**Background**
Builders of small CNC routers need a ready-made linear slide for one axis, sold without a motor. They bolt it flat to a frame, fit their own stepper and mount a fixture plate on the moving table. We are a small milling and turning shop and expect to sell 1,000 a year.

**Goals**
- 200 mm stroke.
- Carry 100 kg, centred on the table.
- Give 3,500 N peak thrust at the work face from a 4.5 N m stepper.
- Last 1,500 km at a mean thrust of 1,200 N.
- Move at least 70 mm/s at 1,000 rpm, and at most 0.03 mm per full step of a 1.8 degree motor.
- Cost no more than 320 euros to make, bought parts included.

**Constraints**
- Footprint without motor: at most 570 x 185 mm. Work face: at most 95 mm above the mounting face.
- Mass: at most 12 kg, so that one person can fit it.
- Motors: NEMA 23 (holes on a 47.14 mm square, flange up to 57.3 mm) and NEMA 34 (holes on a 69.6 mm square, 73.0 mm pilot, 37 mm shaft), without an adapter.
- Fixture plate: two rows of five M6 screws, 30 mm pitch, rows 120 mm apart.
- Frames have bolt holes at 30 mm pitch across the slide, at differing places along it. Customers also hang limit switches on its sides.
- Indoor use in dust and dry chips, with greasing possible without dismantling.
- We can pay for one dedicated tool, up to 5,000 euros. One fitter assembles each slide with hand tools and gauges.

## Design

## What 3,500 N asks of a 4.5 N m motor

The thrust settles the drive. A belt would need a pulley radius of 4.5 N m / 3,500 N = 1.3 mm, so it needs a gearbox. A trapezoidal screw of 5 mm lead, at about 35 % efficiency, needs 3,500 x 5 / (2π x 0.35) = 8 N m. A ball screw at 90 % needs 3.1 N m, or about 3.5 N m with an allowance for drag.

The lead is fixed from both sides. At 10 mm the torque doubles to 6.2 N m and a full step is 0.05 mm. At 4 mm the table makes only 67 mm/s at 1,000 rpm. At 5 mm it makes 83 mm/s and 0.025 mm a step.

I buy a 16 mm screw with its flanged nut, rated 13.5 kN. Its root is 13.9 mm, so over 400 mm it buckles at 2π² x 206,000 x 1,830 / 400² = 47 kN.

## Two rails with the nut between them

The thrust acts on the work face, 34 mm above the screw. That gives 3,500 x 34 = 119 N m of pitching, which two pairs of guide blocks 102 mm apart take as 583 N per block. A quarter of the payload adds 245 N. Each block is rated 17.75 kN, so load does not call for size 20 rails.

The rails are screwed into slots at 30 mm pitch, which limits their spacing. At 90 mm the 44 mm wide blocks leave 46 mm between them, too little for the 52 mm nut housing. At 150 mm the base grows to 180 mm, and a table with the same overhang to 195 mm, over the limit. I take 120 mm, a 150 mm base and a 165 mm table.

Along the slide, the plates take 30 mm, the coupling space 61, the fixed block 22, the table 181 and the travel 216: 510 mm in all. The travel leaves 16 mm beyond the stroke for limit switches.

## One tool, spent on the base

The base could be milled from plate. All twelve slots would then have to be cut in every piece, and at about 4.1 kg it would still weigh 1.7 kg more than a hollow section. The cost aim and the single tool both point to an extrusion die, at 5 euros a slide in the first year.

The 6063-T6 section has five slots above, five below and one in each side. Those below meet the frame's 30 mm pitch at any place along the slide; those at the sides take switches. Three of its core holes take the M8 screws of each end plate.

A rib behind each rail is milled to a shoulder 3.5 mm above the rail seat. It sets the rail straight and stays 1.1 mm below the guide blocks. The seats, shoulders, ends and fixed block's seat are cut in one set-up.

## Holding the screw against thrust

All thrust enters the fixed block, through two 12 x 28 x 8 mm angular contact bearings set back to back. I choose the 40 degree kind for axial load. A steel cover clamps their outer rings; a locknut clamps the inner rings between two ground sleeves, which also give the lip seals a smooth track.

The screw runs 22 mm above the block's foot, so thrust tries to tip it. Two M6 screws at 9 kN would let the foot open at about 18 x 3.5 / 22 = 2.9 kN. Four hold it closed to about 36 x 3 / 22 = 4.9 kN, and hold about 7 kN by friction at 0.2. Two go down into slot nuts. The other two come up through a thickened deck in the base.

The far bearing sits in the end plate, which saves a separate bearing block. Its outer ring can slide: a 20 K rise makes the aluminium outgrow 410 mm of steel screw by about 0.09 mm.

## Keeping the work face low

The nut housing stands 12 mm higher than the guide blocks. A flat table packed up over it could be 23.5 mm thick within the 95 mm limit, but it needs a 12 mm spacer on each guide block, and every spacer adds a piece and a joint. I mill a 12 mm channel along the underside of a 26 mm table instead, which puts the face at 85.5 mm. The nut clears the base by 1.5 mm.

The table is 6061-T6. In steel it would weigh about 5.0 kg instead of 1.7 kg, and the slide nearly 13 kg.

The channel is 56 mm wide for the 52 mm housing, so the housing can settle on the screw's axis before its four M5 screws are tightened. At 7 kN each they hold 28 x 0.2 = 5.6 kN by friction.

## Two motors on one plate

The 15 mm motor plate has a 73.1 mm recess for the NEMA 34 pilot and, 1 mm deeper, a 58 mm square pocket for the NEMA 23 flange. Both patterns use M5, so one drill and one tap cut all eight holes. The screw's plain 10 mm stub ends 3.5 mm short of a 37 mm NEMA 34 shaft. The buyer brings the coupling, up to 40 mm across, and all cables; the motor stands still, so none has to flex.

## Assembly and greasing

Slot nuts go in while the base's ends are open. The rails are clamped to their shoulders, screwed down and capped, and the guide blocks slid on. The screw is built up with its nut housing and bearings, then lowered in as one unit.

The end plate goes on loosely, then the table. Pushed against the fixed block, the table squares it before the upper screws are tightened. The housing screws follow. With the table at the far end, the nut places the end plate. The motor plate goes on two pins, and the foot screws are tightened last, from below.

The guide blocks' nipples face the gap between the blocks and are reached from the sides; the nut's is reached from the motor end, 78 mm in under the table. All five need a pointed nozzle.

## Check against the brief

- Stroke: met, 216 mm between stops.
- Thrust: met for the motor by calculation at low speed, 3.5 of 4.5 N m, though a stepper's torque falls as it turns faster; the block's foot and the housing joint hold 4.9 and 5.6 kN. Not shown for the fixed bearings: their maker must state the axial load they bear before release.
- Payload: met by calculation, 829 N on the worst block with full thrust, of 17.75 kN rated.
- Speed and step: met, 83 mm/s and 0.025 mm.
- Life: to be tested. The fixed bearings are the weakest link, estimated at about 1,900 km at the mean 1,200 N, for 1,500 km asked, but only 75 km at the full peak. The pair's preload shortens this and has yet to be counted.
- Footprint and work face: met, 510 x 165 mm and 85.5 mm.
- Mass: to be confirmed by weighing; the estimate is 9.5 kg.
- Motors and fixture holes: met, with a 58 mm pocket for the 57.3 mm flange, a 73.1 mm recess for the 73.0 mm pilot, 3.5 mm beyond the 37 mm shaft, and two rows of five M6 at 30 mm pitch, 120 mm apart.
- Frame pitch and side mounting: met, but the end plates close the slots, so the customer needs slot nuts that swing in from the face.
- Greasing: met for the guide blocks, with a pointed nozzle; to be tested for the nut, whose nozzle must reach 78 mm under the table.
- Dust and chips: to be tested. Wipers, seals and rail caps are fitted, but the screw is uncovered; if chips jam the nut, it needs a bellows, which isn't in the model yet.
- Cost: not costed. The extrusion, standard rails and screw, and the bearing in the end plate serve it. Parts, machining and fitting must be added up against 320 euros, and the die quoted against 5,000.
- One fitter with hand tools and gauges: planned so, to be tried on a first build.

Some weak spots stay open until the buyers have been asked about them. A 4.5 N m motor stalled on a stop pushes about 5 kN, which can overload the fixed bearings and open the block's foot, so limit switches must act first and the buyer's driver must cap the torque. The screw can be driven backwards, so upright use needs a motor with a brake. The motor plate stands 7.5 mm above the work face, so a fixture that is to use the full travel may overhang the table by less than 83 mm toward the motor. Taking out the fixed block means lifting the slide off its frame to reach the foot screws.

design.py (build123d, millimetres) builds the pieces and their assembly, and ends with product, the parts list, where each made piece names the folder of its shop programs. Its other words: bodies: what moves as one, the first standing still; joins: how the copies of a body hold; joints: a tree, each at 0 in the pose drawn; stops: copies that meet at the end of a range; couples: gears, screws, belts and cables; order: each copy with the way it comes from, and how far; show: about six seconds of the product at work; part_of: the larger machine; carries: the load of its use; yearly: how many are made in a year; spec: the ratings, loads, sizes and flows of such a product; tools: tool points with their payload; unit: two parts of one bought reducer or screw. Part 1 of 2:

FILE: design.py
"""Open ball screw slide: SFU1605 screw, two size 20 rails, four blocks, 200 mm stroke, sold without a motor."""

import math

from build123d import *


# Metric screws: pitch, tap drill, clearance hole and counterbore; ISO 4762 head and key
PITCH = {2.5: 0.45, 3: 0.5, 4: 0.7, 5: 0.8, 6: 1, 8: 1.25}
TAP_DRILL = {3: 2.5, 4: 3.3, 5: 4.2, 6: 5, 8: 6.8}
CLEARANCE = {3: 3.4, 5: 5.5, 6: 6.6, 8: 9}
COUNTERBORE = {3: 6, 5: 9.5, 6: 11, 8: 14}
HEAD = {3: 5.5, 5: 8.5, 6: 10, 8: 13}
KEY = {3: 2.5, 5: 4, 6: 5, 8: 6}
EDGE, SMALL_EDGE = 0.5, 0.3  # chamfers on edges and at the mouths of seats
PLAY = 0.2  # inside bought units
WIPER_PLAY = 0.05  # the wipers of the bought units really touch rail and screw
DRILL_PAST = 3  # pitches that a tap drill goes past the thread

# Base: 30 x 150 T-slot profile from the maker's own die, slot 8 of the 30 series
BASE_L, BASE_W, BASE_H = 480, 150, 30
CELL, CELLS = 30, 5
SLOT_OPEN = 8.2
SLOT_LIP, SLOT_W, SLOT_SIDE, SLOT_DEEP = 3, 16.5, 2.2, 9
WEB, VOID_WALL = 2.2, 5  # diagonal webs, and the wall over the hollows between cells
DECK = 7.5  # the wall over the two middle hollows, to which the fixed block is bolted
BASE_CORNER, SLOT_CORNER = 1.5, 0.5
SEAT_DEEP, SEAT_W = 0.5, 21  # both rails and the fixed block stand on one milled level
SEAT_Z = BASE_H - SEAT_DEEP
RIB_H, RIB_W, RIB_STOCK = 3.5, 5, 0.5  # a rib behind each rail, milled to the 3.5 datum shoulder of an HGR20

# T-slot nuts, which a sprung ball keeps in place
TNUT_L, TNUT_W, TNUT_T, TNUT_SIDE, TNUT_NECK, TNUT_RIB = 18, 15.6, 5.3, 2.2, 7.8, 2
TNUT_BALL, TNUT_BALL_X = 3, 6  # ball and spring are one solid with the nut

# Rails: HGR20
RAIL_L, RAIL_W, RAIL_H, RAIL_WAIST, RAIL_FOOT = BASE_L - 1, 20, 17.5, 14.4, 4.6
RAIL_SPAN = 4 * CELL
RAIL_PITCH, RAIL_HOLES = 60, 8
RAIL_HOLE, RAIL_BORE, RAIL_SINK, RAIL_CHAMFER = 6, 9.5, 8.5, 0.6
RAIL_SCREW = (5, 16)
RAIL_CAP_T, RAIL_CAP_WALL = 2.5, 1
RAIL_CAP_D = RAIL_BORE + 0.04  # 9.65 as moulded; drawn as it sits, squeezed into the counterbore

# Guide blocks: HGH20CA
GUIDE_L, GUIDE_W, GUIDE_H, GUIDE_GAP, GUIDE_BODY = 77.5, 44, 30, 4.6, 50.5  # the length is over the heads of the seal screws
GUIDE_HOLES, GUIDE_HOLE_DEEP = (36, 32), 6
GUIDE_SPAN = 102  # between the two blocks of a rail
GUIDE_LAND, GUIDE_RELIEF = 7, 0.3  # ground datum edge along one side
TOP_GROOVE_W, TOP_GROOVE_Y = 7, 7.5  # two reliefs between the ground top lands
CAP_L, CAP_INSET, SEAL_L, SEAL_INSET = 10, 0.4, 2.2, 0.6
SEAL_LIP = 1  # stands out from the seal, all round the rail
PORT_D, PORT_Z, SIDE_PORT_D, SIDE_PORT_X, SIDE_PORT_DEEP = 6, 24, 5, 6, 3
GREASE_WAY = 1.5  # channels from the port to the four turns
CAP_PANEL, CAP_PANEL_Z = (5, 12), 13
SEAL_SCREW_D, SEAL_SCREW_L, SEAL_SCREW_HEAD = 2.5, 16, (4.5, (GUIDE_L - GUIDE_BODY) / 2 - CAP_L - SEAL_L)
SEAL_SCREW_Y, SEAL_SCREW_Z, SEAL_SCREW_THREAD = 17.5, 14, 5
BOTTOM_WIPER, WIPER_TAB = (7, 1), (3, 3, 0.5)  # its tabs latch in the end caps
GUIDE_BALL, GUIDE_BALLS, GUIDE_TRACK = 3.969, 27, 4.1  # 5/32 inch balls in each circuit
LOOP_W = 6  # from a loaded row to its return bore
UPPER_ROW, LOWER_ROW, LOOP_LEAN = (9.9, 17.1), (RAIL_WAIST / 2 + GUIDE_TRACK / 2, 10.9), 25

# Ball screw: SFU1605, right hand; its ends are machined to order, in the diameters of BK12 and BF12
AXIS_Z = SEAT_Z + 22
SCREW_D, SCREW_ROOT, LEAD = 16, 13.9, 5
SCREW_BALL, SCREW_TRACK = 3.175, 3.3  # 1/8 inch balls
CREST_ROUND, CREST_LAND, CREST_LIFT = 0.8, 0.6, 0.02  # the rolled crest is rounded on both sides of a narrow land
BALL_CIRCLE = (SCREW_ROOT + SCREW_TRACK) / 2
JOURNAL_D, JOURNAL_L, LOCK_THREAD_L, LOCK_PITCH = 12, 37, 12, 1  # h6, a push fit in the bearings
STUB_D, STUB_L = 10, 20  # plain, for a clamping coupling up to 40 across; it ends 3.5 short of a 37 long NEMA 34 shaft
TAIL_D, TAIL_L = 10.01, 11  # k6, tight in its bearing
CLIP_GROOVE, CLIP_SLOT, CLIP_T, CLIP_B, CLIP_LUG, CLIP_GAP, CLIP_HOLE = 9.6, 1.1, 1, 1.8, 3.3, 2.4, 1.5  # DIN 471

# Ball nut
NUT_D, NUT_FIT, NUT_L, NUT_BORE = 28, 0.02, 45, 17.4  # the body is g6
FLANGE_D, FLANGE_T, FLANGE_FLATS, FLANGE_PCD = 48, 10, 40, 38
FLANGE_ANGLES = (0, 45, 135, 180, 225, 315)
FLANGE_SCREW = (5, 20)
OIL_ANGLE, OIL_SEAT, OIL_DEEP, OIL_WAY = 202.5, 23.4, 7.5, 3
NUT_WIPER_D, NUT_WIPER_T, NUT_WIPER_TIGHT = 22, 3, 0.04
CIRCUITS, CIRCUIT_BALLS, CIRCUIT_Z, CIRCUIT_STEP = 3, 16, 10, 4 / 3  # first deflector behind the flange; turns to the next
CROSSOVER = 70  # degrees in which the balls climb back over one crest
DEFLECTOR_L, DEFLECTOR_W, DEFLECTOR_LEAN = 12, 6, 28

# Funnel grease nipples DIN 3405 C: a gun's pointed nozzle is pushed into the blocks' from the sides and into the nut's from the motor end
NIPPLE_AF, NIPPLE_H, NIPPLE_Z, NIPPLE_HEAD, NIPPLE_OUT = 9, 12.5, 8, 7, 10
FUNNEL_D, FUNNEL_DEEP, FUNNEL_HOLE = 6, 2, 2  # the bore and check ball behind the funnel are left out
NUT_PORT_THREAD = 5.5
BLOCK_PORT_THREAD, BLOCK_PORT_PITCH = 10, 0.75

# Nut housing: DSG16H pattern
HOUSING_W, HOUSING_H, HOUSING_L, HOUSING_BEVEL = 52, 40, 40, 6
HOUSING_BORE = NUT_D  # H7, the nut's pilot; the housing itself finds the screw's axis in the play of its four screws
HOUSING_THREAD, FLANGE_THREAD = 10, 12

# Table
TABLE_L, TABLE_W, TABLE_T = 181, 165, 26  # 0.75 beyond the blocks at each end, so that it takes the end stops
TABLE_X = 14
TABLE_Z = SEAT_Z + GUIDE_H
TABLE_SINK = 6
HOUSING_X, HOUSING_HOLES = 22, (24, 40)
WORK_HOLE, WORK_PITCH, WORK_HOLES = 6, 30, 5
WORK_THREAD = 15
TABLE_RIB, FLOAT = 2, 0.4  # the far blocks bear on a shoulder, the near ones float
CHANNEL_W, CHANNEL_DEEP = HOUSING_W + 4, AXIS_Z + HOUSING_H / 2 - TABLE_Z  # it takes a housing that lies askew, and its roof levels it
RELIEF_L, RELIEF_W, RELIEF_DEEP = 48, 20, 1  # clears the flat of the nut's flange
GUIDE_SCREW, HOUSING_SCREW = (5, 25), (5, 16)  # lengths

# End plates
PLATE_T, MOTOR_PLATE_H, END_PLATE_H = 15, 93, 83
PLATE_SCREW, PLATE_SINK, PLATE_THREAD = (8, 20), 10.5, 20  # into three core holes of the base
PLATE_DOWEL, PLATE_DOWEL_IN, PLATE_DOWEL_HOLE = (3, 10), 3.5, 6  # in the lower corners of the base
PLATE_SLOT = (4, 3.02)  # a pin in this slot clocks each plate; a second pin locates the motor plate, the tail bearing the end plate
PLATE_LIFT = 0.5  # the plates stay clear of the face that the base is bolted to
MOTOR_OPENING = 50
NEMA23_HOLES, NEMA34_HOLES = 47.14, 69.6
NEMA23_SCREW, NEMA23_THREAD = 5, 9  # four M5 fill the 5.1 holes of a NEMA 23 flange and centre it within about 0.1
NEMA34_SCREW, NEMA34_THREAD = 5, 12.5  # four M5 pass the 5.5 holes of a NEMA 34 flange, which its pilot centres
NEMA23_POCKET, NEMA23_DEEP, NEMA23_CORNER = 58, 3.5, 3.5  # clears NEMA 23 flanges of 56.4 to 57.3
NEMA34_PILOT, NEMA34_DEEP = 73.1, 2.5  # takes the NEMA 34 pilot
TAIL_BEARING = (10, 26, 8)  # 6000-2Z
TAIL_SEAT_D, TAIL_SEAT_DEEP, TAIL_OPENING = TAIL_BEARING[1], 9, 20  # the outer ring floats

BLOCK_W, BLOCK_H, BLOCK_T = 74, 41, 22
BLOCK_X = -179  # its face toward the motor
BLOCK_SEAT, BLOCK_SEAT_CORNER = (BLOCK_T + 2, BLOCK_W + 8), 5  # milled with the rail seats
BLOCK_SCREW, BLOCK_SINK = (6, 40), 8  # length
FOOT_SCREW, FOOT_SCREW_IN, FOOT_ACCESS = (6, 16), 12, 10.5  # two of the four come up through the base's deck, behind the cover's screws
FOOT_THREAD, FOOT_DRILL = 10.5, 12.5
BLOCK_DOWEL, BLOCK_DOWEL_IN, BLOCK_DOWEL_HOLE = (4, 10), 4.5, 5  # one pin places the block, which turns on it until it is square; it carries no thrust
BLOCK_DOWEL_SEAT = BLOCK_DOWEL[0] - 0.03  # reamed under size: the pin is pressed into the block
THRUST_BEARING = (12, 28, 8)  # the size of a BK12's pair; 7001B, 40 degrees, back to back
BEARING_SEAT = 17.5  # depth to the shoulder
LIP_SEAL, LIP_SEAL_SEAT = (16, 22, 3), 3.3
SEAL_SQUEEZE = 0.12  # on the radius, of the rubber case in its seat and of the lip on its sleeve
SHAFT_OPENING = 18.5
COVER_W, COVER_T, COVER_CORNER = 34, 5, 2.5
COVER_HOLES, COVER_SCREW, COVER_SINK, COVER_THREAD = 26, (3, 8), 3.2, 6.6
COVER_GAP, COVER_LIP = 0.4, 1  # the cover stands off the block, so that it squeezes the outer rings even if each is 0.12 narrow
BEARING_IN = BEARING_SEAT - 2 * THRUST_BEARING[2]
SPIGOT_D, SPIGOT_L = 27.95, BEARING_IN + COVER_GAP
SLEEVE_BORE, INNER_SLEEVE_L, OUTER_SLEEVE_L = 12.02, 4, 7.5
LOCKNUT_AF, LOCKNUT_D, LOCKNUT_T = 19, 22, 6  # a thin bearing nut: its fine thread strips at about 30 kN
SET_SCREW_ANGLE = 45  # the set screw's brass tip locks the nut on the thread

# Set screw with brass tip, M3 x 4
SET_SCREW_BRASS_D = 3  # thread, major diameter
SET_SCREW_BRASS_L = 4  # length with the tip
SET_SCREW_BRASS_PITCH = 0.5  # thread pitch, coarse
SET_SCREW_BRASS_KEY = 1.5  # hexagon socket, across flats
SET_SCREW_BRASS_SOCKET = 1.2  # socket depth
SET_SCREW_BRASS_TIP = 1.4  # tip diameter
SET_SCREW_BRASS_OUT = 0.7  # how far the tip stands out
SET_SCREW_BRASS_IN = 0.8  # how deep the tip sits in the screw

# Places that follow from the sizes
SHOULDER_X = BLOCK_X + BEARING_SEAT + INNER_SLEEVE_L
THREAD_L = BASE_L / 2 - SHOULDER_X
NUT_X = TABLE_X + HOUSING_X - HOUSING_L / 2
RELIEF_X = NUT_X - TABLE_X + EDGE - RELIEF_W / 2
LOCKNUT_X = BLOCK_X + BEARING_IN - OUTER_SLEEVE_L
TRAVEL = (BLOCK_X + BLOCK_T - TABLE_X + TABLE_L / 2, BASE_L / 2 - TABLE_X - TABLE_L / 2)
TRACK_START = (NUT_X - SHOULDER_X) % LEAD - 2 * LEAD  # the groove of the screw lies under that of the nut
COVER_X = BLOCK_X - COVER_GAP
SEAL_X = GUIDE_BODY / 2 + CAP_L + SEAL_L
RIB_YS = [(side * RAIL_SPAN + RAIL_W) / 2 for side in (-1, 1)]
DATUM_Y = (RAIL_SPAN - GUIDE_W) / 2
BOTTOM = (Align.CENTER, Align.CENTER, Align.MIN)
TOP = (Align.CENTER, Align.CENTER, Align.MAX)


def grid(step_x, step_y, count_x=2, count_y=2, centre=(0, 0)):
    return [(centre[0] + step_x * (i - (count_x - 1) / 2), centre[1] + step_y * (j - (count_y - 1) / 2)) for j in range(count_y) for i in range(count_x)]


def polar(radius, degrees):
    return radius * math.cos(math.radians(degrees)), radius * math.sin(math.radians(degrees))


def on_axis(x, way=1):
    """On the screw's axis at x, with z along +x (way 1) or -x (way -1) and y up."""
    return Location(Plane((x, 0, AXIS_Z), x_dir=(0, way, 0), z_dir=(way, 0, 0)))


def radial(degrees, radius, z):
    """Beside the z axis, with z pointing outward and x pointing down the axis."""
    return Location(Plane((*polar(radius, degrees), z), x_dir=(0, 0, -1), z_dir=(*polar(1, degrees), 0)))


RAIL_SPOTS = grid(RAIL_PITCH, RAIL_SPAN, RAIL_HOLES)
GUIDE_SPOTS = grid(GUIDE_SPAN, RAIL_SPAN)
GUIDE_SCREW_SPOTS = [spot for centre in GUIDE_SPOTS for spot in grid(*GUIDE_HOLES, centre=centre)]
HOUSING_SCREW_SPOTS = grid(*HOUSING_HOLES, centre=(HOUSING_X, 0))
WORK_SPOTS = grid(WORK_PITCH, RAIL_SPAN, WORK_HOLES)
PLATE_SCREW_SPOTS = grid(2 * CELL, 0, 3, 1, (0, BASE_H / 2 - AXIS_Z))
PLATE_HOLE_SPOT, PLATE_SLOT_SPOT = grid(BASE_W - 2 * PLATE_DOWEL_IN, 0, 2, 1, (0, PLATE_DOWEL_IN - AXIS_Z))
PLATE_DOWEL_SPOTS = {-1: [PLATE_HOLE_SPOT, PLATE_SLOT_SPOT], 1: [PLATE_SLOT_SPOT]}  # at the motor end and at the far end
BLOCK_SCREW_YS, FOOT_SCREW_YS = (-CELL, CELL), (-CELL / 2, CELL / 2)
FOOT_SCREW_SPOTS = [(BLOCK_X + FOOT_SCREW_IN, y) for y in FOOT_SCREW_YS]
BLOCK_DOWEL_SPOT = (BLOCK_X + BLOCK_DOWEL_IN, FOOT_SCREW_YS[1])
COVER_SPOTS = grid(COVER_HOLES, COVER_HOLES)
FLANGE_SPOTS = [polar(FLANGE_PCD / 2, angle) for angle in FLANGE_ANGLES]


def drill_depth(size, thread):
    return thread + DRILL_PAST * PITCH[size]


def tapped_hole(size, thread, drilled=None):
    """What a tapped hole takes away below z = 0."""
    with BuildPart() as hole:
        Cylinder(size / 2, thread, align=TOP)
        Cylinder(TAP_DRILL[size] / 2, drilled or drill_depth(size, thread), align=TOP)
    return hole.part


def rim(part, radius, z):
    """The circular edges of that radius at that height."""
    return [e for e in part.edges().filter_by(GeomType.CIRCLE) if abs(e.radius - radius) < 1e-3 and abs(e.arc_center.Z - z) < 1e-3]


def slab(width, height, thickness, below, corner=EDGE):
    """A chamfered plate from z = 0 up, whose lower edge lies at y = -below."""
    with BuildPart() as plate:
        with BuildSketch() as outline:
            with Locations((0, height / 2 - below)):
                Rectangle(width, height)
            chamfer(outline.vertices(), corner)
        extrude(amount=thickness)
        chamfer(plate.edges().filter_by(Plane.XY), EDGE)
    return plate.part


# ---------------------------------------------------------------- made pieces


def base_section():
    """The extruded section: x across the base, y up from its underside."""
    half, shoulder = CELL / 2, SLOT_LIP + SLOT_SIDE
    floor = SLOT_W / 2 - (SLOT_DEEP - shoulder)
    side = [(SLOT_OPEN / 2, 0), (SLOT_OPEN / 2, SLOT_LIP), (SLOT_W / 2, SLOT_LIP), (SLOT_W / 2, shoulder), (floor, SLOT_DEEP)]
    core = half - SLOT_DEEP
    void_side = 2 * core - floor - WEB * math.sqrt(2)
    with BuildSketch() as slot:
        Polygon(*side, *[(-x, y) for x, y in reversed(side)], align=None)
    with BuildSketch() as void:
        Rectangle(CELL - 2 * core, BASE_H - 2 * VOID_WALL)
        chamfer(void.vertices(), half - VOID_WALL - void_side)
    with BuildSketch() as section:
        with Locations((0, half)):
            RectangleRounded(BASE_W, BASE_H, BASE_CORNER)
            with GridLocations(CELL, 0, CELLS - 1, 1):
                add(void.sketch, mode=Mode.SUBTRACT)
        with Locations(*[(x, BASE_H) for x in FOOT_SCREW_YS]):
            Rectangle(CELL - 2 * core, DECK, align=(Align.CENTER, Align.MAX))
        for x, _ in grid(CELL, 0, CELLS, 1):
            with Locations(Location((x, 0), 0), Location((x, BASE_H), 180)):
                add(slot.sketch, mode=Mode.SUBTRACT)
        with Locations(Location((BASE_W / 2, half), 90), Location((-BASE_W / 2, half), -90)):
            add(slot.sketch, mode=Mode.SUBTRACT)
        corners = [v for v in section.vertices() if abs(v.X) < BASE_W / 2 - BASE_CORNER - 0.1 or abs(v.Y - half) < half - BASE_CORNER - 0.1]
        fillet(corners, SLOT_CORNER)
        with Locations(*[(x + RIB_W, BASE_H) for x in RIB_YS]):
            RectangleRounded(RIB_W + RIB_STOCK, 2 * (RIB_H - SEAT_DEEP), BASE_CORNER, align=(Align.MAX, Align.CENTER))
        roots = (RIB_YS[0] - RIB_STOCK, RIB_YS[0] + RIB_W, RIB_YS[1] - RIB_STOCK)
        fillet([v for v in section.vertices() if any(math.dist((v.X, v.Y), (x, BASE_H)) < 1e-3 for x in roots)], SLOT_CORNER)
        with Locations((0, half)):
            with GridLocations(CELL, 0, CELLS, 1):
                Circle(TAP_DRILL[PLATE_SCREW[0]] / 2, mode=Mode.SUBTRACT)
    return section.sketch


def make_base():
    with BuildPart() as base:
        extrude(Plane.YZ * base_section(), amount=BASE_L / 2, both=True)
        with Locations(*[(0, y - SEAT_W / 2, SEAT_Z) for y in RIB_YS]):  # rail seats and their datum shoulders
            Box(BASE_L, SEAT_W, RIB_H, align=BOTTOM, mode=Mode.SUBTRACT)
        with BuildSketch(Plane.XY.offset(SEAT_Z)):  # seat of the fixed block
            with Locations((BLOCK_X + BLOCK_T / 2, 0)):
                RectangleRounded(*BLOCK_SEAT, BLOCK_SEAT_CORNER)
        extrude(amount=SEAT_DEEP, mode=Mode.SUBTRACT)
        for way in (-1, 1):
            with Locations(on_axis(way * BASE_L / 2, way)):
                with Locations(*PLATE_SCREW_SPOTS):
                    Cylinder(PLATE_SCREW[0] / 2, PLATE_THREAD, align=TOP, mode=Mode.SUBTRACT)
                with Locations(*PLATE_DOWEL_SPOTS[way]):
                    Cylinder(PLATE_DOWEL[0] / 2, PLATE_DOWEL_HOLE, align=TOP, mode=Mode.SUBTRACT)
        with Locations((*BLOCK_DOWEL_SPOT, BASE_H)):
            Cylinder(BLOCK_DOWEL[0] / 2, BASE_H / 2, align=TOP, mode=Mode.SUBTRACT)
        with Locations(*FOOT_SCREW_SPOTS):
            Cylinder(CLEARANCE[FOOT_SCREW[0]] / 2, BASE_H, align=BOTTOM, mode=Mode.SUBTRACT)
            Cylinder(FOOT_ACCESS / 2, BASE_H / 2, align=BOTTOM, mode=Mode.SUBTRACT)
    return base.part


def end_plate_blank(height):
    """What both plates share. The origin is on the screw's axis in the inner face; z points outward."""
    size = PLATE_SCREW[0]
    with BuildPart() as plate:
        add(slab(BASE_W, height - PLATE_LIFT, PLATE_T, AXIS_Z - PLATE_LIFT))
        with Locations(*[(x, y, PLATE_T) for x, y in PLATE_SCREW_SPOTS]):
            CounterBoreHole(CLEARANCE[size] / 2, COUNTERBORE[size] / 2, PLATE_SINK)
        with BuildSketch():
            with Locations(PLATE_SLOT_SPOT):
                SlotOverall(*PLATE_SLOT)
        extrude(amount=PLATE_DOWEL_HOLE, mode=Mode.SUBTRACT)
    return plate.part


def make_motor_plate():
    with BuildPart() as plate:
        add(end_plate_blank(MOTOR_PLATE_H))
        with Locations(PLATE_HOLE_SPOT):
            Cylinder(PLATE_DOWEL[0] / 2, PLATE_DOWEL_HOLE, align=BOTTOM, mode=Mode.SUBTRACT)
        with BuildSketch(Plane.XY.offset(PLATE_T)):  # NEMA 34 pilot
            Circle(NEMA34_PILOT / 2)
        extrude(amount=-NEMA34_DEEP, mode=Mode.SUBTRACT)
        with BuildSketch(Plane.XY.offset(PLATE_T)):  # NEMA 23 flange
            RectangleRounded(NEMA23_POCKET, NEMA23_POCKET, NEMA23_CORNER)
        extrude(amount=-NEMA23_DEEP, mode=Mode.SUBTRACT)
        Hole(MOTOR_OPENING / 2)
        chamfer(rim(plate, MOTOR_OPENING / 2, 0), EDGE)
        with Locations(*[(x, y, PLATE_T - NEMA23_DEEP) for x, y in grid(NEMA23_HOLES, NEMA23_HOLES)]):
            add(tapped_hole(NEMA23_SCREW, NEMA23_THREAD, PLATE_T), mode=Mode.SUBTRACT)
        with Locations(*[(x, y, PLATE_T) for x, y in grid(NEMA34_HOLES, NEMA34_HOLES)]):
            add(tapped_hole(NEMA34_SCREW, NEMA34_THREAD, PLATE_T), mode=Mode.SUBTRACT)
    return plate.part


def make_end_plate():
    with BuildPart() as plate:
        add(end_plate_blank(END_PLATE_H))
        Hole(TAIL_OPENING / 2)
        Cylinder(TAIL_SEAT_D / 2, TAIL_SEAT_DEEP, align=BOTTOM, mode=Mode.SUBTRACT)  # seat of the 6000 bearing
        chamfer(rim(plate, TAIL_SEAT_D / 2, 0) + rim(plate, TAIL_OPENING / 2, PLATE_T), EDGE)
    return plate.part


def make_table():
    """The origin is in the middle of the plane that lies on the guide blocks."""
    size = GUIDE_SCREW[0]
    with BuildPart() as table:
        with BuildSketch() as outline:
            Rectangle(TABLE_L, TABLE_W)
            chamfer(outline.vertices(), EDGE)
        extrude(amount=TABLE_T)
        chamfer(table.edges().group_by(Axis.Z)[-1], EDGE)
        with Locations((0, FLOAT / 2)):  # rib between the two block seats
            Box(TABLE_L, 2 * DATUM_Y - FLOAT, TABLE_RIB, align=TOP)
        with Locations((0, 0, CHANNEL_DEEP)):  # channel for the screw and the nut housing
            Box(TABLE_L, CHANNEL_W, CHANNEL_DEEP + TABLE_RIB, align=TOP, mode=Mode.SUBTRACT)
        with BuildSketch(Plane.XY.offset(CHANNEL_DEEP)):  # relief over the nut's flange
            with Locations((RELIEF_X, 0)):
                SlotOverall(RELIEF_L, RELIEF_W, rotation=90)
        extrude(amount=RELIEF_DEEP, mode=Mode.SUBTRACT)
        with Locations(*[(x, y, TABLE_T) for x, y in GUIDE_SCREW_SPOTS + HOUSING_SCREW_SPOTS]):
            CounterBoreHole(CLEARANCE[size] / 2, COUNTERBORE[size] / 2, TABLE_SINK)
        with Locations(*[(x, y, TABLE_T) for x, y in WORK_SPOTS]):
            add(tapped_hole(WORK_HOLE, WORK_THREAD), mode=Mode.SUBTRACT)
    return table.part


def make_fixed_block():
    """The origin is on the screw's axis in the cover's face; z points to the table, y up."""
    below, size = AXIS_Z - SEAT_Z, BLOCK_SCREW[0]
    with BuildPart() as block:
        add(slab(BLOCK_W, BLOCK_H, BLOCK_T, below))
        Hole(SHAFT_OPENING / 2)
        Cylinder(LIP_SEAL[1] / 2, BEARING_SEAT + LIP_SEAL_SEAT, align=BOTTOM, mode=Mode.SUBTRACT)
        Cylinder(THRUST_BEARING[1] / 2, BEARING_SEAT, align=BOTTOM, mode=Mode.SUBTRACT)  # H7 seat of the 7001 pair
        chamfer(rim(block, THRUST_BEARING[1] / 2, 0), EDGE)
        chamfer(rim(block, LIP_SEAL[1] / 2, BEARING_SEAT), SMALL_EDGE)
        with Locations(*[Location((x, y, 0), (180, 0, 0)) for x, y in COVER_SPOTS]):
            add(tapped_hole(COVER_SCREW[0], COVER_THREAD), mode=Mode.SUBTRACT)
        with Locations(*[Location((x, BLOCK_H - below, BLOCK_T / 2), (-90, 0, 0)) for x in BLOCK_SCREW_YS]):
            CounterBoreHole(CLEARANCE[size] / 2, COUNTERBORE[size] / 2, BLOCK_SINK)
        with Locations(*[Location((x, -below, FOOT_SCREW_IN), (90, 0, 0)) for x in FOOT_SCREW_YS]):
            add(tapped_hole(FOOT_SCREW[0], FOOT_THREAD, FOOT_DRILL), mode=Mode.SUBTRACT)
        with Locations(Location((BLOCK_DOWEL_SPOT[1], -below, BLOCK_DOWEL_IN), (90, 0, 0))):
            Cylinder(BLOCK_DOWEL_SEAT / 2, BLOCK_DOWEL_HOLE, align=TOP, mode=Mode.SUBTRACT)
    return block.part


def make_bearing_cover():
    """The origin is in the face toward the block; the spigot points to -z."""
    size = COVER_SCREW[0]
    with BuildPart() as cover:
        with BuildSketch() as outline:
            Rectangle(COVER_W, COVER_W)
            chamfer(outline.vertices(), COVER_CORNER)
        extrude(amount=COVER_T)
        Cylinder(SPIGOT_D / 2, SPIGOT_L, align=TOP)
        Hole(SHAFT_OPENING / 2)
        with Locations((0, 0, COVER_T - COVER_LIP)):
            Cylinder(LIP_SEAL[1] / 2, COVER_T + SPIGOT_L, align=TOP, mode=Mode.SUBTRACT)
        chamfer(rim(cover, SPIGOT_D / 2, -SPIGOT_L) + rim(cover, LIP_SEAL[1] / 2, -SPIGOT_L), SMALL_EDGE)
        with Locations(*[(x, y, COVER_T) for x, y in COVER_SPOTS]):
            CounterBoreHole(CLEARANCE[size] / 2, COUNTERBORE[size] / 2, COVER_SINK)
    return cover.part


def sleeve(length):
    with BuildPart() as ring:
        Cylinder(LIP_SEAL[0] / 2, length, align=BOTTOM)
        Hole(SLEEVE_BORE / 2)
        chamfer(ring.edges().filter_by(GeomType.CIRCLE), SMALL_EDGE)
    return ring.part


def make_inner_sleeve():
    return sleeve(INNER_SLEEVE_L)


def make_outer_sleeve():
    return sleeve(OUTER_SLEEVE_L)


def make_locknut():
    with BuildPart() as nut:
        Cylinder(LOCKNUT_D / 2, LOCKNUT_T, align=BOTTOM)
        chamfer(nut.edges().filter_by(GeomType.CIRCLE), EDGE)
        Box(LOCKNUT_AF, LOCKNUT_AF, LOCKNUT_T, align=BOTTOM, mode=Mode.INTERSECT)
        Hole(JOURNAL_D / 2)  # M12 x 1
        with Locations(radial(SET_SCREW_ANGLE, 0, LOCKNUT_T / 2)):
            Cylinder(SET_SCREW_BRASS_D / 2, LOCKNUT_D, align=BOTTOM, mode=Mode.SUBTRACT)
    return nut.part


def make_nut_housing():
    """The origin is on the screw's axis in the flange's face; y points up to the table."""
    with BuildPart() as housing:
        with BuildSketch() as outline:
            Rectangle(HOUSING_W, HOUSING_H)
            chamfer(outline.vertices().group_by(Axis.Y)[0], HOUSING_BEVEL)
            chamfer(outline.vertices().group_by(Axis.Y)[-1], EDGE)
            Circle(HOUSING_BORE / 2, mode=Mode.SUBTRACT)
        extrude(amount=HOUSING_L)
        chamfer(housing.edges().filter_by(Plane.XY), EDGE)
        with Locations(*[Location((x, y, 0), (180, 0, 0)) for x, y in FLANGE_SPOTS]):
            add(tapped_hole(FLANGE_SCREW[0], FLANGE_THREAD), mode=Mode.SUBTRACT)
        with Locations(*[Location((x, HOUSING_H / 2, z), (-90, 0, 0)) for z, x in grid(*HOUSING_HOLES, centre=(HOUSING_L / 2, 0))]):
            add(tapped_hole(HOUSING_SCREW[0], HOUSING_THREAD), mode=Mode.SUBTRACT)
    return housing.part


# ---------------------------------------------------------------- bought: rails and guide blocks


def rail_section(play=0):
    w, waist = RAIL_W / 2, RAIL_WAIST / 2
    side = [(w - RAIL_CHAMFER, 0), (w, RAIL_CHAMFER), (w, RAIL_FOOT), (waist, RAIL_FOOT + w - waist), (waist, LOWER_ROW[1]), (w, LOWER_ROW[1]), (w, RAIL_H)]
    with BuildSketch() as section:
        Polygon(*side, *[(-y, z) for y, z in reversed(side)], align=None)
        with Locations(*[(way * y, z) for y, z in (UPPER_ROW, LOWER_ROW) for way in (-1, 1)]):
            Circle(GUIDE_TRACK / 2, mode=Mode.SUBTRACT)
        if play:
            offset(amount=play)
    return Plane.YZ * section.sketch


def make_rail():
    with BuildPart() as rail:
        extrude(rail_section(), amount=RAIL_L / 2, both=True)
        with BuildSketch(Plane.XZ) as side:  # lead-in at both ends
            Rectangle(RAIL_L, RAIL_H, align=(Align.CENTER, Align.MIN))
            chamfer(side.vertices().group_by(Axis.Y)[-1], 2 * EDGE)
        extrude(amount=RAIL_W, both=True, mode=Mode.INTERSECT)
        with Locations((0, 0, RAIL_H)):
            with GridLocations(RAIL_PITCH, 0, RAIL_HOLES, 1):
                CounterBoreHole(RAIL_HOLE / 2, RAIL_BORE / 2, RAIL_SINK)
    return rail.part


def make_rail_cap():
    with BuildPart() as cap:
        Cylinder(RAIL_CAP_D / 2, RAIL_CAP_T, align=TOP)
        chamfer(rim(cap, RAIL_CAP_D / 2, -RAIL_CAP_T), SMALL_EDGE)
        with Locations((0, 0, -RAIL_CAP_WALL)):
            Cylinder(RAIL_BORE / 2 - RAIL_CAP_WALL, RAIL_CAP_T, align=TOP, mode=Mode.SUBTRACT)
    return cap.part


def loop_places():
    """The four ball circuits of a block: the origin is on the loaded row, y points to the return bore."""
    rows = [(UPPER_ROW, LOOP_LEAN), (LOWER_ROW, -LOOP_LEAN)]
    return [Location((0, way * y, z), (90 + way * (lean - 90), 0, 0)) for (y, z), lean in rows for way in (-1, 1)]


def loop_path():
    with BuildSketch() as loop:
        with Locations((0, LOOP_W / 2)):
            SlotCenterToCenter(GUIDE_BODY, LOOP_W)
    return loop.sketch.wire()


def loop_channel():
    path = loop_path()
    with BuildPart() as channel:
        with BuildSketch(Plane(path @ 0, z_dir=path % 0)):
            Circle(GUIDE_TRACK / 2)
        sweep(path=path)
    return channel.part


def seal_screw_places(x):
    return [Location((x, way * SEAL_SCREW_Y, SEAL_SCREW_Z), (0, 90, 0)) for way in (-1, 1)]


def make_guide_block():
    """The steel body. It, the end caps, end seals and bottom wipers have their origin on the rail's underside, below the block's middle."""
    with BuildPart() as block:
        with BuildSketch(Plane.YZ) as outline:
            with Locations((0, GUIDE_GAP)):
                Rectangle(GUIDE_W, GUIDE_H - GUIDE_GAP, align=(Align.CENTER, Align.MIN))
            chamfer(outline.vertices().group_by(Axis.Y)[-1], EDGE)
            with Locations((-GUIDE_W / 2, GUIDE_H - GUIDE_LAND)):
                Rectangle(2 * GUIDE_RELIEF, GUIDE_H, align=(Align.CENTER, Align.MAX), mode=Mode.SUBTRACT)
                Rectangle(4 * GUIDE_RELIEF, 4 * GUIDE_RELIEF, align=(Align.CENTER, Align.MAX), mode=Mode.SUBTRACT)  # the wheel's run-out
            with Locations((-TOP_GROOVE_Y, GUIDE_H), (TOP_GROOVE_Y, GUIDE_H)):
                Rectangle(TOP_GROOVE_W, 2 * GUIDE_RELIEF, mode=Mode.SUBTRACT)
            with Locations((0, GUIDE_GAP)):
                Rectangle(RAIL_W + 2 * BOTTOM_WIPER[0], 2 * BOTTOM_WIPER[1], mode=Mode.SUBTRACT)
        extrude(amount=GUIDE_BODY / 2, both=True)
        extrude(rail_section(PLAY), amount=GUIDE_BODY, both=True, mode=Mode.SUBTRACT)
        with Locations(*loop_places()):
            add(loop_channel(), mode=Mode.SUBTRACT)
        with Locations(*[(x, y, GUIDE_H) for x, y in grid(*GUIDE_HOLES)]):
            Cylinder(GUIDE_SCREW[0] / 2, GUIDE_HOLE_DEEP, align=TOP, mode=Mode.SUBTRACT)
        with Locations(*[Rot(0, 0, turn) * place for turn in (0, 180) for place in seal_screw_places(GUIDE_BODY / 2)]):
            Cylinder(SEAL_SCREW_D / 2, SEAL_SCREW_THREAD, align=TOP, mode=Mode.SUBTRACT)
    return block.part


def block_end(start, length, inset, play):
    """The outline that end cap and end seal share, with the grease port and the two screw holes."""
    with BuildPart() as end:
        with BuildSketch(Plane.YZ.offset(start)) as outline:
            with Locations((0, GUIDE_GAP)):
                Rectangle(GUIDE_W - 2 * inset, GUIDE_H - GUIDE_GAP - inset, align=(Align.CENTER, Align.MIN))
            chamfer(outline.vertices().group_by(Axis.Y)[-1], 2 * EDGE)
            with Locations((0, PORT_Z)):
                Circle(PORT_D / 2, mode=Mode.SUBTRACT)
            with Locations((-SEAL_SCREW_Y, SEAL_SCREW_Z), (SEAL_SCREW_Y, SEAL_SCREW_Z)):
                Circle(SEAL_SCREW_D / 2, mode=Mode.SUBTRACT)
        extrude(amount=length)
        extrude(rail_section(play), amount=GUIDE_BODY, both=True, mode=Mode.SUBTRACT)
    return end.part


def wiper_tabs():
    with BuildPart() as tabs:
        with Locations((0, (RAIL_W + BOTTOM_WIPER[0]) / 2, GUIDE_GAP + BOTTOM_WIPER[1])):
            Box(GUIDE_BODY + 2 * WIPER_TAB[0], *WIPER_TAB[1:], align=TOP)
    return tabs.part


def make_end_cap():
    with BuildPart() as cap:
        add(block_end(GUIDE_BODY / 2, CAP_L, CAP_INSET, PLAY))
        with Locations(Rot(0, 0, 0), Rot(0, 0, 180)):
            add(wiper_tabs(), mode=Mode.SUBTRACT)
        with Locations(*loop_places()):  # turning channels
            add(loop_channel(), mode=Mode.SUBTRACT)
        with BuildSketch(Plane.YZ.offset(GUIDE_BODY / 2)):  # grease channels
            with Locations((0, PORT_Z)):
                Rectangle(RAIL_W + LOOP_W, PORT_Z - LOWER_ROW[1], align=(Align.CENTER, Align.MAX))
            with Locations((0, PORT_Z - GREASE_WAY)):
                Rectangle(RAIL_W + LOOP_W - 2 * GREASE_WAY, PORT_Z, align=(Align.CENTER, Align.MAX), mode=Mode.SUBTRACT)
        extrude(amount=GREASE_WAY, mode=Mode.SUBTRACT)
        for way in (-1, 1):
            with Locations(Location((GUIDE_BODY / 2 + SIDE_PORT_X, way * (GUIDE_W / 2 - CAP_INSET), 0), (-way * 90, 0, 0))):
                with Locations((0, -way * PORT_Z)):
                    Cylinder(SIDE_PORT_D / 2, SIDE_PORT_DEEP, align=TOP, mode=Mode.SUBTRACT)
                with Locations((0, -way * CAP_PANEL_Z)):
                    Box(*CAP_PANEL, GUIDE_RELIEF, align=TOP, mode=Mode.SUBTRACT)
    return cap.part


def make_end_seal():
    with BuildPart() as seal:
        add(block_end(SEAL_X, SEAL_LIP, SEAL_INSET, WIPER_PLAY))
        extrude(rail_section(SEAL_LIP), amount=GUIDE_L, mode=Mode.INTERSECT)
        add(block_end(SEAL_X - SEAL_L, SEAL_L, SEAL_INSET, WIPER_PLAY))
    return seal.part


def make_seal_screw():
    with BuildPart() as screw:
        Cylinder(SEAL_SCREW_HEAD[0] / 2, SEAL_SCREW_HEAD[1], align=BOTTOM)
        fillet(rim(screw, SEAL_SCREW_HEAD[0] / 2, SEAL_SCREW_HEAD[1]), EDGE)
        Cylinder(SEAL_SCREW_D / 2, SEAL_SCREW_L, align=TOP)
        with Locations(*[Location((0, 0, SEAL_SCREW_HEAD[1]), turn) for turn in (0, 90)]):  # cross recess
            Box(SEAL_SCREW_D, EDGE, 2 * EDGE, align=TOP, mode=Mode.SUBTRACT)
    return screw.part


def make_bottom_wiper():
    with BuildPart() as wiper:
        with Locations((0, RAIL_W / 2 + WIPER_PLAY, GUIDE_GAP)):
            Box(GUIDE_BODY, BOTTOM_WIPER[0] - WIPER_PLAY, BOTTOM_WIPER[1], align=(Align.CENTER, Align.MIN, Align.MIN))
        add(wiper_tabs())
    return wiper.part


def make_block_balls():
    path = loop_path()
    with BuildPart() as balls:
        with Locations(*[path @ (k / GUIDE_BALLS) for k in range(GUIDE_BALLS)]):
            Sphere(GUIDE_BALL / 2)
    return balls.part


# ---------------------------------------------------------------- bought: ball screw and nut


def raceway(start, turns, rolled=False):
    """The ball track from z = start on, one solid a turn."""
    with BuildPart() as turn:
        with BuildLine():
            path = Helix(LEAD, LEAD, BALL_CIRCLE)
        with BuildSketch(Plane.XZ) as section:
            with Locations((BALL_CIRCLE, 0)):
                Circle(SCREW_TRACK / 2)
            if rolled:
                with Locations((SCREW_D / 2 + CREST_LIFT, 0)):
                    Rectangle(SCREW_TRACK, LEAD - CREST_LAND, align=(Align.MIN, Align.CENTER))
                fillet([v for v in section.vertices() if abs(v.X - SCREW_D / 2) < 2 * CREST_LIFT and abs(v.Y) < SCREW_TRACK / 2], CREST_ROUND)
        sweep(path=path, is_frenet=True)
    return [Pos(0, 0, start + k * LEAD) * turn.part for k in range(turns)]


def make_ball_screw():
    """The origin is the shoulder toward the fixed bearing; z runs along the thread."""
    with BuildPart() as screw:
        Cylinder(SCREW_D / 2, THREAD_L, rotation=(0, 0, 90), align=BOTTOM)
        chamfer(screw.edges().filter_by(GeomType.CIRCLE), SMALL_EDGE)
        add(raceway(TRACK_START, round(THREAD_L / LEAD) + 4, rolled=True), mode=Mode.SUBTRACT)
        with BuildSketch(Plane.XZ):  # drive end: journal, run-out, M12 x 1 thread and coupling stub
            r, stub, relief = JOURNAL_D / 2, STUB_D / 2, LOCK_THREAD_L - JOURNAL_L
            Polygon((0, 0), (0, -JOURNAL_L - STUB_L), (stub - EDGE, -JOURNAL_L - STUB_L), (stub, EDGE - JOURNAL_L - STUB_L), (stub, -JOURNAL_L), (r - EDGE, -JOURNAL_L), (r, EDGE - JOURNAL_L),
                    (r, relief), (r - 0.7 * LOCK_PITCH, relief), (r - 0.7 * LOCK_PITCH, relief + 1.5 * LOCK_PITCH), (r, relief + 1.5 * LOCK_PITCH), (r, 0), align=None)
        revolve(axis=Axis.Z)
        with BuildSketch(Plane.XZ):  # floating end with its circlip groove
            r, groove, end = TAIL_D / 2, THREAD_L + TAIL_BEARING[2], THREAD_L + TAIL_L
            Polygon((0, THREAD_L), (r, THREAD_L), (r, groove), (CLIP_GROOVE / 2, groove), (CLIP_GROOVE / 2, groove + CLIP_SLOT), (r, groove + CLIP_SLOT), (r, end - EDGE), (r - EDGE, end), (0, end), align=None)
        revolve(axis=Axis.Z)
    return screw.part


def circuit_point(degrees):
    """A ball's centre in a circuit whose deflector lies on +x at z = 0."""
    angle = (degrees + 180) % 360 - 180
    across = LEAD / 2 * math.sin(math.radians(90 * max(-1, min(1, 2 * angle / CROSSOVER))))
    off_track = LEAD / 2 - abs(across)
    crest = math.sqrt((SCREW_TRACK / 2) ** 2 - (BALL_CIRCLE - SCREW_D / 2) ** 2)
    radius = SCREW_D / 2 + math.sqrt((SCREW_TRACK / 2) ** 2 - max(crest - off_track, 0) ** 2)
    return Vector(*polar(radius, angle), LEAD * angle / 360 - across)


def circuit_places():
    return [Location((0, 0, CIRCUIT_Z + LEAD / 2 + k * CIRCUIT_STEP * LEAD), 360 * k * CIRCUIT_STEP) for k in range(CIRCUITS)]


def deflector_window():
    with BuildPart() as window:
        with BuildSketch(Plane.YZ):
            SlotOverall(DEFLECTOR_L, DEFLECTOR_W, rotation=-DEFLECTOR_LEAN)
        extrude(amount=NUT_D)
    return window.part


def make_ball_nut():
    """The origin is the flange's face toward the housing; the flats face along y."""
    with BuildPart() as nut:
        Cylinder(FLANGE_D / 2, FLANGE_T, align=TOP)
        chamfer(nut.edges().filter_by(GeomType.CIRCLE), EDGE)
        Box(FLANGE_D, FLANGE_FLATS, FLANGE_T, align=TOP, mode=Mode.INTERSECT)
        with Locations(*FLANGE_SPOTS):
            Hole(CLEARANCE[FLANGE_SCREW[0]] / 2)
        Cylinder((NUT_D - NUT_FIT) / 2, NUT_L - FLANGE_T, align=BOTTOM)
        chamfer(rim(nut, (NUT_D - NUT_FIT) / 2, NUT_L - FLANGE_T), EDGE)
        Hole(NUT_BORE / 2)
        with Locations((0, 0, -FLANGE_T), (0, 0, NUT_L - FLANGE_T)):  # wiper seats
            Cylinder(NUT_WIPER_D / 2, 2 * NUT_WIPER_T, mode=Mode.SUBTRACT)
        add(raceway(-FLANGE_T, NUT_L // LEAD), mode=Mode.SUBTRACT)
        with Locations(*circuit_places()):
            add(deflector_window(), mode=Mode.SUBTRACT)
        with Locations(radial(OIL_ANGLE, OIL_SEAT, -FLANGE_T / 2)):  # grease port
            Box(FLANGE_T + 2, FLANGE_T + 2, FLANGE_T, align=BOTTOM, mode=Mode.SUBTRACT)
            Cylinder(PORT_D / 2, OIL_DEEP, align=TOP, mode=Mode.SUBTRACT)
            Cylinder(OIL_WAY / 2, OIL_SEAT, align=TOP, mode=Mode.SUBTRACT)
    return nut.part


def make_deflector():
    with BuildPart() as deflector:
        Cylinder(NUT_D / 2 - PLAY, NUT_L)
        Hole(NUT_BORE / 2)
        add(deflector_window(), mode=Mode.INTERSECT)
        with BuildLine():
            path = Spline(*[circuit_point(angle) for angle in range(-60, 61, 20)])
        with BuildSketch(Plane(path @ 0, z_dir=path % 0)):
            Circle(SCREW_TRACK / 2 + PLAY)
        sweep(path=path, mode=Mode.SUBTRACT)
    return deflector.part


def make_nut_balls():
    with BuildPart() as balls:
        with Locations(*[circuit_point(360 * k / CIRCUIT_BALLS) for k in range(CIRCUIT_BALLS)]):
            Sphere(SCREW_BALL / 2)
    return balls.part


def make_nut_wiper():
    with BuildPart() as wiper:
        Cylinder((NUT_WIPER_D + NUT_WIPER_TIGHT) / 2, NUT_WIPER_T, align=BOTTOM)
        Hole(SCREW_D / 2 + WIPER_PLAY)
    return wiper.part


# ---------------------------------------------------------------- bought: bearings, seals and fasteners


def bearing_sizes(bearing):
    """Radius of the ball circle, ball diameter, and the radii of the inner and outer lands."""
    bore, outside, _ = bearing
    middle, ball = (bore + outside) / 4, 0.28 * (outside - bore)
    return middle, ball, middle - 0.32 * ball, middle + 0.36 * ball


def bearing_ring(bearing, outer, angular=False):
    bore, outside, width = bearing
    middle, ball, inner_land, outer_land = bearing_sizes(bearing)
    low, high = (outer_land, outside / 2) if outer else (bore / 2, inner_land)
    with BuildPart() as ring:
        with BuildSketch(Plane.XZ) as section:
            with Locations((low, 0)):
                Rectangle(high - low, width, align=Align.MIN)
            chamfer(section.vertices().group_by(Axis.X)[-1 if outer else 0], SMALL_EDGE)
            with Locations((middle, width / 2)):
                Circle(ball / 2 + 0.02, mode=Mode.SUBTRACT)
                if outer and angular:  # the low shoulder of an angular contact ring
                    Rectangle(0.94 * ball, width, align=(Align.CENTER, Align.MAX), mode=Mode.SUBTRACT)
            if outer and not angular:  # shields
                with Locations((inner_land + PLAY, EDGE), (inner_land + PLAY, width - EDGE)):
                    Rectangle(outer_land - inner_land, SMALL_EDGE, align=(Align.MIN, Align.CENTER))
        revolve(axis=Axis.Z)
    return ring.part


def bearing_balls(bearing, count):
    middle, ball, *_ = bearing_sizes(bearing)
    with BuildPart() as balls:
        with Locations((0, 0, bearing[2] / 2)):
            Cylinder(middle + EDGE, ball / 2)  # the cage is a plain ring, one solid with the balls
            Hole(middle - EDGE)
            with PolarLocations(middle, count):
                Sphere(ball / 2, rotation=(0, 90, 0))
    return balls.part


def make_thrust_inner_ring():
    return bearing_ring(THRUST_BEARING, outer=False, angular=True)


def make_thrust_outer_ring():
    return bearing_ring(THRUST_BEARING, outer=True, angular=True)


def make_thrust_balls():
    return bearing_balls(THRUST_BEARING, 10)


def make_tail_inner_ring():
    return bearing_ring(TAIL_BEARING, outer=False)


def make_tail_outer_ring():
    return bearing_ring(TAIL_BEARING, outer=True)


def make_tail_balls():
    return bearing_balls(TAIL_BEARING, 7)


def make_lip_seal():
    """The air side lies on z = 0."""
    r, outside, width = LIP_SEAL[0] / 2 - SEAL_SQUEEZE, LIP_SEAL[1] / 2 + SEAL_SQUEEZE, LIP_SEAL[2]
    with BuildPart() as seal:
        with BuildSketch(Plane.XZ):
            Polygon((r + 0.8, 0), (outside - 0.3, 0), (outside, 0.3), (outside, width), (outside - 0.9, width), (outside - 0.9, 1), (r + 1.2, 1), (r + 0.6, width - 0.3), (r, width - 0.8), align=None)
        revolve(axis=Axis.Z)
    return seal.part


def make_circlip():
    inner, lug = CLIP_GROOVE / 2, 2 * CLIP_HOLE
    across = (CLIP_GAP + lug) / 2
    with BuildPart() as ring:
        with BuildSketch():
            with Locations((0, 0.2 * CLIP_B)):
                Circle(inner + 0.8 * CLIP_B)
            with Locations((-across, -0.6 * inner), (across, -0.6 * inner)):
                Rectangle(lug, inner + CLIP_LUG, align=(Align.CENTER, Align.MAX))
            Circle(inner + CLIP_LUG, mode=Mode.INTERSECT)
            Circle(inner, mode=Mode.SUBTRACT)
            Rectangle(CLIP_GAP, inner + 2 * CLIP_LUG, align=(Align.CENTER, Align.MAX), mode=Mode.SUBTRACT)
            down = math.sqrt((inner + CLIP_LUG - CLIP_HOLE) ** 2 - across**2)
            with Locations((-across, -down), (across, -down)):
                Circle(CLIP_HOLE / 2, mode=Mode.SUBTRACT)
        extrude(amount=CLIP_T)
    return ring.part

def make_grease_nipple(length):
    """The hexagon stands on z = 0 and the funnel opens toward +x."""
    floor, head = NIPPLE_OUT - FUNNEL_DEEP, NIPPLE_HEAD / 2
    with BuildPart() as nipple:
        Cylinder(PORT_D / 2, length, align=TOP)
        chamfer(rim(nipple, PORT_D / 2, -length), EDGE)
        with BuildSketch():
            RegularPolygon(NIPPLE_AF / 2, 6, major_radius=False, rotation=30)
        extrude(amount=NIPPLE_H)
        with BuildSketch(Plane.XY.offset(NIPPLE_Z)):
            Polygon((0, 0), (floor, 0), (floor, FUNNEL_HOLE / 2), (NIPPLE_OUT, FUNNEL_D / 2), (NIPPLE_OUT, head), (0, head), align=None)
        revolve(axis=Axis((0, 0, NIPPLE_Z), (1, 0, 0)))
        with Locations((0, 0, NIPPLE_Z)):
            Cylinder(OIL_WAY / 2, NIPPLE_Z + length, align=TOP, mode=Mode.SUBTRACT)
    return nipple.part


def make_slot_nut(size):
    """Its shoulders lie on z = 0, under the lips of the slot."""
    side = [(TNUT_W / 2 - TNUT_T + TNUT_SIDE, -TNUT_T), (TNUT_W / 2, -TNUT_SIDE), (TNUT_W / 2, 0), (TNUT_NECK / 2, 0), (TNUT_NECK / 2, TNUT_RIB)]
    with BuildPart() as nut:
        with BuildSketch(Plane.YZ) as outline:
            Polygon(*side, *[(-y, z) for y, z in reversed(side)], align=None)
            chamfer([outline.vertices().group_by(Axis.X)[k].sort_by(Axis.Y)[-1] for k in (0, -1)], SMALL_EDGE)
        extrude(amount=TNUT_L / 2, both=True)
        with Locations((TNUT_BALL_X, 0, SLOT_LIP - SLOT_DEEP + TNUT_BALL / 2)):
            Sphere(TNUT_BALL / 2)
        Hole(size / 2)
    return nut.part


def make_cap_screw(size, length):
    """ISO 4762."""
    with BuildPart() as screw:
        Cylinder(HEAD[size] / 2, size, align=BOTTOM)
        chamfer(rim(screw, HEAD[size] / 2, size), size / 10)
        Cylinder(size / 2, length, align=TOP)
        chamfer(rim(screw, size / 2, -length), min(0.12 * size, 0.6))
        with BuildSketch(Plane.XY.offset(size)):
            RegularPolygon(KEY[size] / 2, 6, major_radius=False)
        extrude(amount=-0.55 * size, mode=Mode.SUBTRACT)
    return screw.part


def make_port_plug():
    """The origin is the middle of its top."""
    with BuildPart() as plug:
        Cylinder(PORT_D / 2, BLOCK_PORT_THREAD, align=TOP)
        chamfer(rim(plug, PORT_D / 2, -BLOCK_PORT_THREAD), EDGE)
        with BuildSketch():
            RegularPolygon(PORT_D / 4, 6, major_radius=False)
        extrude(amount=-PORT_D / 2, mode=Mode.SUBTRACT)
    return plug.part


def make_set_screw_brass_screw():
    up = (Align.CENTER, Align.CENTER, Align.MIN)
    with BuildPart() as screw:
        with Locations((0, 0, SET_SCREW_BRASS_OUT)):
            Cylinder(SET_SCREW_BRASS_D / 2, SET_SCREW_BRASS_L - SET_SCREW_BRASS_OUT, align=up)
        chamfer(screw.edges().filter_by(GeomType.CIRCLE), 0.6 * SET_SCREW_BRASS_PITCH)
        with Locations((0, 0, SET_SCREW_BRASS_OUT)):
            Cylinder(SET_SCREW_BRASS_TIP / 2, SET_SCREW_BRASS_IN, align=up, mode=Mode.SUBTRACT)
        with BuildSketch(Plane.XY.offset(SET_SCREW_BRASS_L)):
            RegularPolygon(SET_SCREW_BRASS_KEY / 2, 6, major_radius=False)
        extrude(amount=-SET_SCREW_BRASS_SOCKET, mode=Mode.SUBTRACT)
    return screw.part


def make_set_screw_brass_tip():
    with BuildPart() as tip:
        Cylinder(SET_SCREW_BRASS_TIP / 2, SET_SCREW_BRASS_OUT + SET_SCREW_BRASS_IN, align=(Align.CENTER, Align.CENTER, Align.MIN))
        chamfer(tip.edges().sort_by(Axis.Z)[0], 0.08 * SET_SCREW_BRASS_TIP)
    return tip.part


def make_dowel(size, length):
    """ISO 2338, m6, for reamed holes."""
    with BuildPart() as pin:
        Cylinder(size / 2, length, align=BOTTOM)
        chamfer(pin.edges().filter_by(GeomType.CIRCLE), size / 10)
    return pin.part


# ---------------------------------------------------------------- assembly

if __name__ == "__main__":
    plates = [on_axis(way * BASE_L / 2, way) for way in (-1, 1)]
    guides = [Pos(TABLE_X + x, y, SEAT_Z) for x, y in GUIDE_SPOTS]
    guide_ends = [guide * Rot(0, 0, turn) for guide in guides for turn in (0, 180)]
    datum_turns = (180, 0, 0, 0)  # the side on which each block has its ground datum edge
    port = Location((SEAL_X, 0, PORT_Z), (0, 90, 0))
    inner_ports = [guide * Rot(0, 0, 0 if x < 0 else 180) * port * Rot(0, 0, 90 if x * y < 0 else -90) for guide, (x, y) in zip(guides, GUIDE_SPOTS)]
    outer_ports = [guide * Rot(0, 0, 180 if x < 0 else 0) * port for guide, (x, y) in zip(guides, GUIDE_SPOTS)]
    nut, cover, locknut = on_axis(NUT_X), on_axis(COVER_X, -1), on_axis(LOCKNUT_X, -1)
    set_screw = locknut * radial(SET_SCREW_ANGLE, JOURNAL_D / 2, LOCKNUT_T / 2)
    thrust_pair = [on_axis(BLOCK_X + BEARING_IN), on_axis(BLOCK_X + BEARING_SEAT, -1)]
    seals = [on_axis(BLOCK_X + BEARING_SEAT + LIP_SEAL_SEAT, -1), on_axis(COVER_X - COVER_T + COVER_LIP)]
    block_mid, table_screw_z = BLOCK_X + BLOCK_T / 2, TABLE_Z + TABLE_T - TABLE_SINK

    rail, rail_cap, guide_block, end_cap, end_seal = make_rail(), make_rail_cap(), make_guide_block(), make_end_cap(), make_end_seal()
    seal_screw, bottom_wiper, block_balls = make_seal_screw(), make_bottom_wiper(), make_block_balls()
    deflector, nut_balls, nut_wiper = make_deflector(), make_nut_balls(), make_nut_wiper()
    thrust_inner, thrust_outer, thrust_balls = make_thrust_inner_ring(), make_thrust_outer_ring(), make_thrust_balls()
    lip_seal, nipple, plug = make_lip_seal(), make_grease_nipple(BLOCK_PORT_THREAD), make_port_plug()
    rail_nut, block_nut = make_slot_nut(RAIL_SCREW[0]), make_slot_nut(BLOCK_SCREW[0])
    plate_dowel, block_dowel = make_dowel(*PLATE_DOWEL), make_dowel(*BLOCK_DOWEL)
    rail_screw, guide_screw, housing_screw, flange_screw, plate_screw, block_screw, foot_screw, cover_screw = (
        make_cap_screw(*size) for size in (RAIL_SCREW, GUIDE_SCREW, HOUSING_SCREW, FLANGE_SCREW, PLATE_SCREW, BLOCK_SCREW, FOOT_SCREW, COVER_SCREW))

    assembly = Compound(children=[
        Pos(0, 0, 0) * make_base(),  # Base-1
        plates[0] * make_motor_plate(),  # Motor plate-1
        plates[1] * make_end_plate(),  # End plate-1
        *[plate * Pos(x, y, PLATE_T - PLATE_SINK) * plate_screw for plate in plates for x, y in PLATE_SCREW_SPOTS],  # Plate screw
        *[plate * Pos(x, y, -PLATE_DOWEL_HOLE) * plate_dowel for plate, way in zip(plates, (-1, 1)) for x, y in PLATE_DOWEL_SPOTS[way]],  # Plate dowel
        *[Pos(0, side * RAIL_SPAN / 2, SEAT_Z) * rail for side in (-1, 1)],  # Rail
        *[Pos(x, y, BASE_H - SLOT_LIP) * rail_nut for x, y in RAIL_SPOTS],  # Rail slot nut
        *[Pos(x, y, SEAT_Z + RAIL_H - RAIL_SINK) * rail_screw for x, y in RAIL_SPOTS],  # Rail screw
        *[Pos(x, y, SEAT_Z + RAIL_H) * rail_cap for x, y in RAIL_SPOTS],  # Rail cap
        on_axis(BLOCK_X) * make_fixed_block(),  # Fixed block-1
        *[Pos(block_mid, y, BASE_H - SLOT_LIP) * block_nut for y in BLOCK_SCREW_YS],  # Block slot nut
        *[Pos(block_mid, y, SEAT_Z + BLOCK_H - BLOCK_SINK) * block_screw for y in BLOCK_SCREW_YS],  # Block screw
        *[Location((x, y, BASE_H - DECK), (180, 0, 0)) * foot_screw for x, y in FOOT_SCREW_SPOTS],  # Foot screw
        Pos(*BLOCK_DOWEL_SPOT, SEAT_Z + BLOCK_DOWEL_HOLE - BLOCK_DOWEL[1]) * block_dowel,  # Block dowel-1
        *[place * thrust_outer for place in thrust_pair],  # Thrust outer ring
        *[place * thrust_balls for place in thrust_pair],  # Thrust balls
        *[place * thrust_inner for place in thrust_pair],  # Thrust inner ring
        *[place * lip_seal for place in seals],  # Lip seal
        cover * make_bearing_cover(),  # Bearing cover-1
        *[cover * Pos(x, y, COVER_T - COVER_SINK) * cover_screw for x, y in COVER_SPOTS],  # Cover screw
        on_axis(SHOULDER_X) * make_ball_screw(),  # Ball screw-1
        on_axis(SHOULDER_X, -1) * make_inner_sleeve(),  # Inner sleeve-1
        on_axis(LOCKNUT_X) * make_outer_sleeve(),  # Outer sleeve-1
        locknut * make_locknut(),  # Locknut-1
        set_screw * make_set_screw_brass_screw(),  # Set screw-1
        set_screw * make_set_screw_brass_tip(),  # Set screw tip-1
        plates[1] * make_tail_outer_ring(),  # Tail outer ring-1
        plates[1] * make_tail_balls(),  # Tail balls-1
        plates[1] * make_tail_inner_ring(),  # Tail inner ring-1
        plates[1] * Pos(0, 0, TAIL_BEARING[2]) * make_circlip(),  # Circlip-1
        nut * make_ball_nut(),  # Ball nut-1
        *[nut * place * deflector for place in circuit_places()],  # Deflector
        *[nut * place * nut_balls for place in circuit_places()],  # Nut balls
        *[nut * Pos(0, 0, z) * nut_wiper for z in (-FLANGE_T, NUT_L - FLANGE_T - NUT_WIPER_T)],  # Nut wiper
        nut * make_nut_housing(),  # Nut housing-1
        *[nut * Location((x, y, -FLANGE_T), (180, 0, 0)) * flange_screw for x, y in FLANGE_SPOTS],  # Flange screw
        *[guide * Rot(0, 0, turn) * guide_block for guide, turn in zip(guides, datum_turns)],  # Guide block
        *[end * end_cap for end in guide_ends],  # End cap
        *[end * end_seal for end in guide_ends],  # End seal
        *[end * bottom_wiper for end in guide_ends],  # Bottom wiper
        *[end * place * seal_screw for end in guide_ends for place in seal_screw_places(SEAL_X)],  # Seal screw
        *[guide * place * block_balls for guide in guides for place in loop_places()],  # Block balls
        *[place * nipple for place in inner_ports],  # Block nipple
        nut * radial(OIL_ANGLE, OIL_SEAT, -FLANGE_T / 2) * make_grease_nipple(NUT_PORT_THREAD),  # Nut nipple-1
        *[place * plug for place in outer_ports],  # Port plug
        Pos(TABLE_X, 0, TABLE_Z) * make_table(),  # Table-1
        *[Pos(TABLE_X + x, y, table_screw_z) * guide_screw for x, y in GUIDE_SCREW_SPOTS],  # Guide screw
        *[Pos(TABLE_X + x, y, table_screw_z) * housing_screw for x, y in HOUSING_SCREW_SPOTS],  # Housing screw
    ])


# ---------------------------------------------------------------- product


def copies(piece, last, first=1):
    return [f"{piece}-{k}" for k in range(first, last + 1)]


def made(folder, material="aluminium 6061-T6", finish="anodised aluminium"):
    return {"folder": folder, "material": material, "finish": finish}


def bought(name, material, finish, **more):
    return {"bought": name, "material": material, "finish": finish, **more}


def socket_screw(size):
    return {"bought": "ISO4762 M{}x{}".format(*size), "finish": "blackened steel"}


def thread(male, d, pitch, start, end):
    return {"male": male, "d": d, "pitch": pitch, "from": list(start), "to": list(end)}


def slot_nut(size):
    return bought(f"T-slot nut M{size} with sprung ball, slot 8, 30 series", "mild steel", "zinc steel", threads=[thread(False, size, PITCH[size], (0, 0, TNUT_RIB), (0, 0, -TNUT_T))])


def put(*names, way=(0, 0, 1), travel=60):
    return {"put": list(names), "from": list(way), "travel": travel}
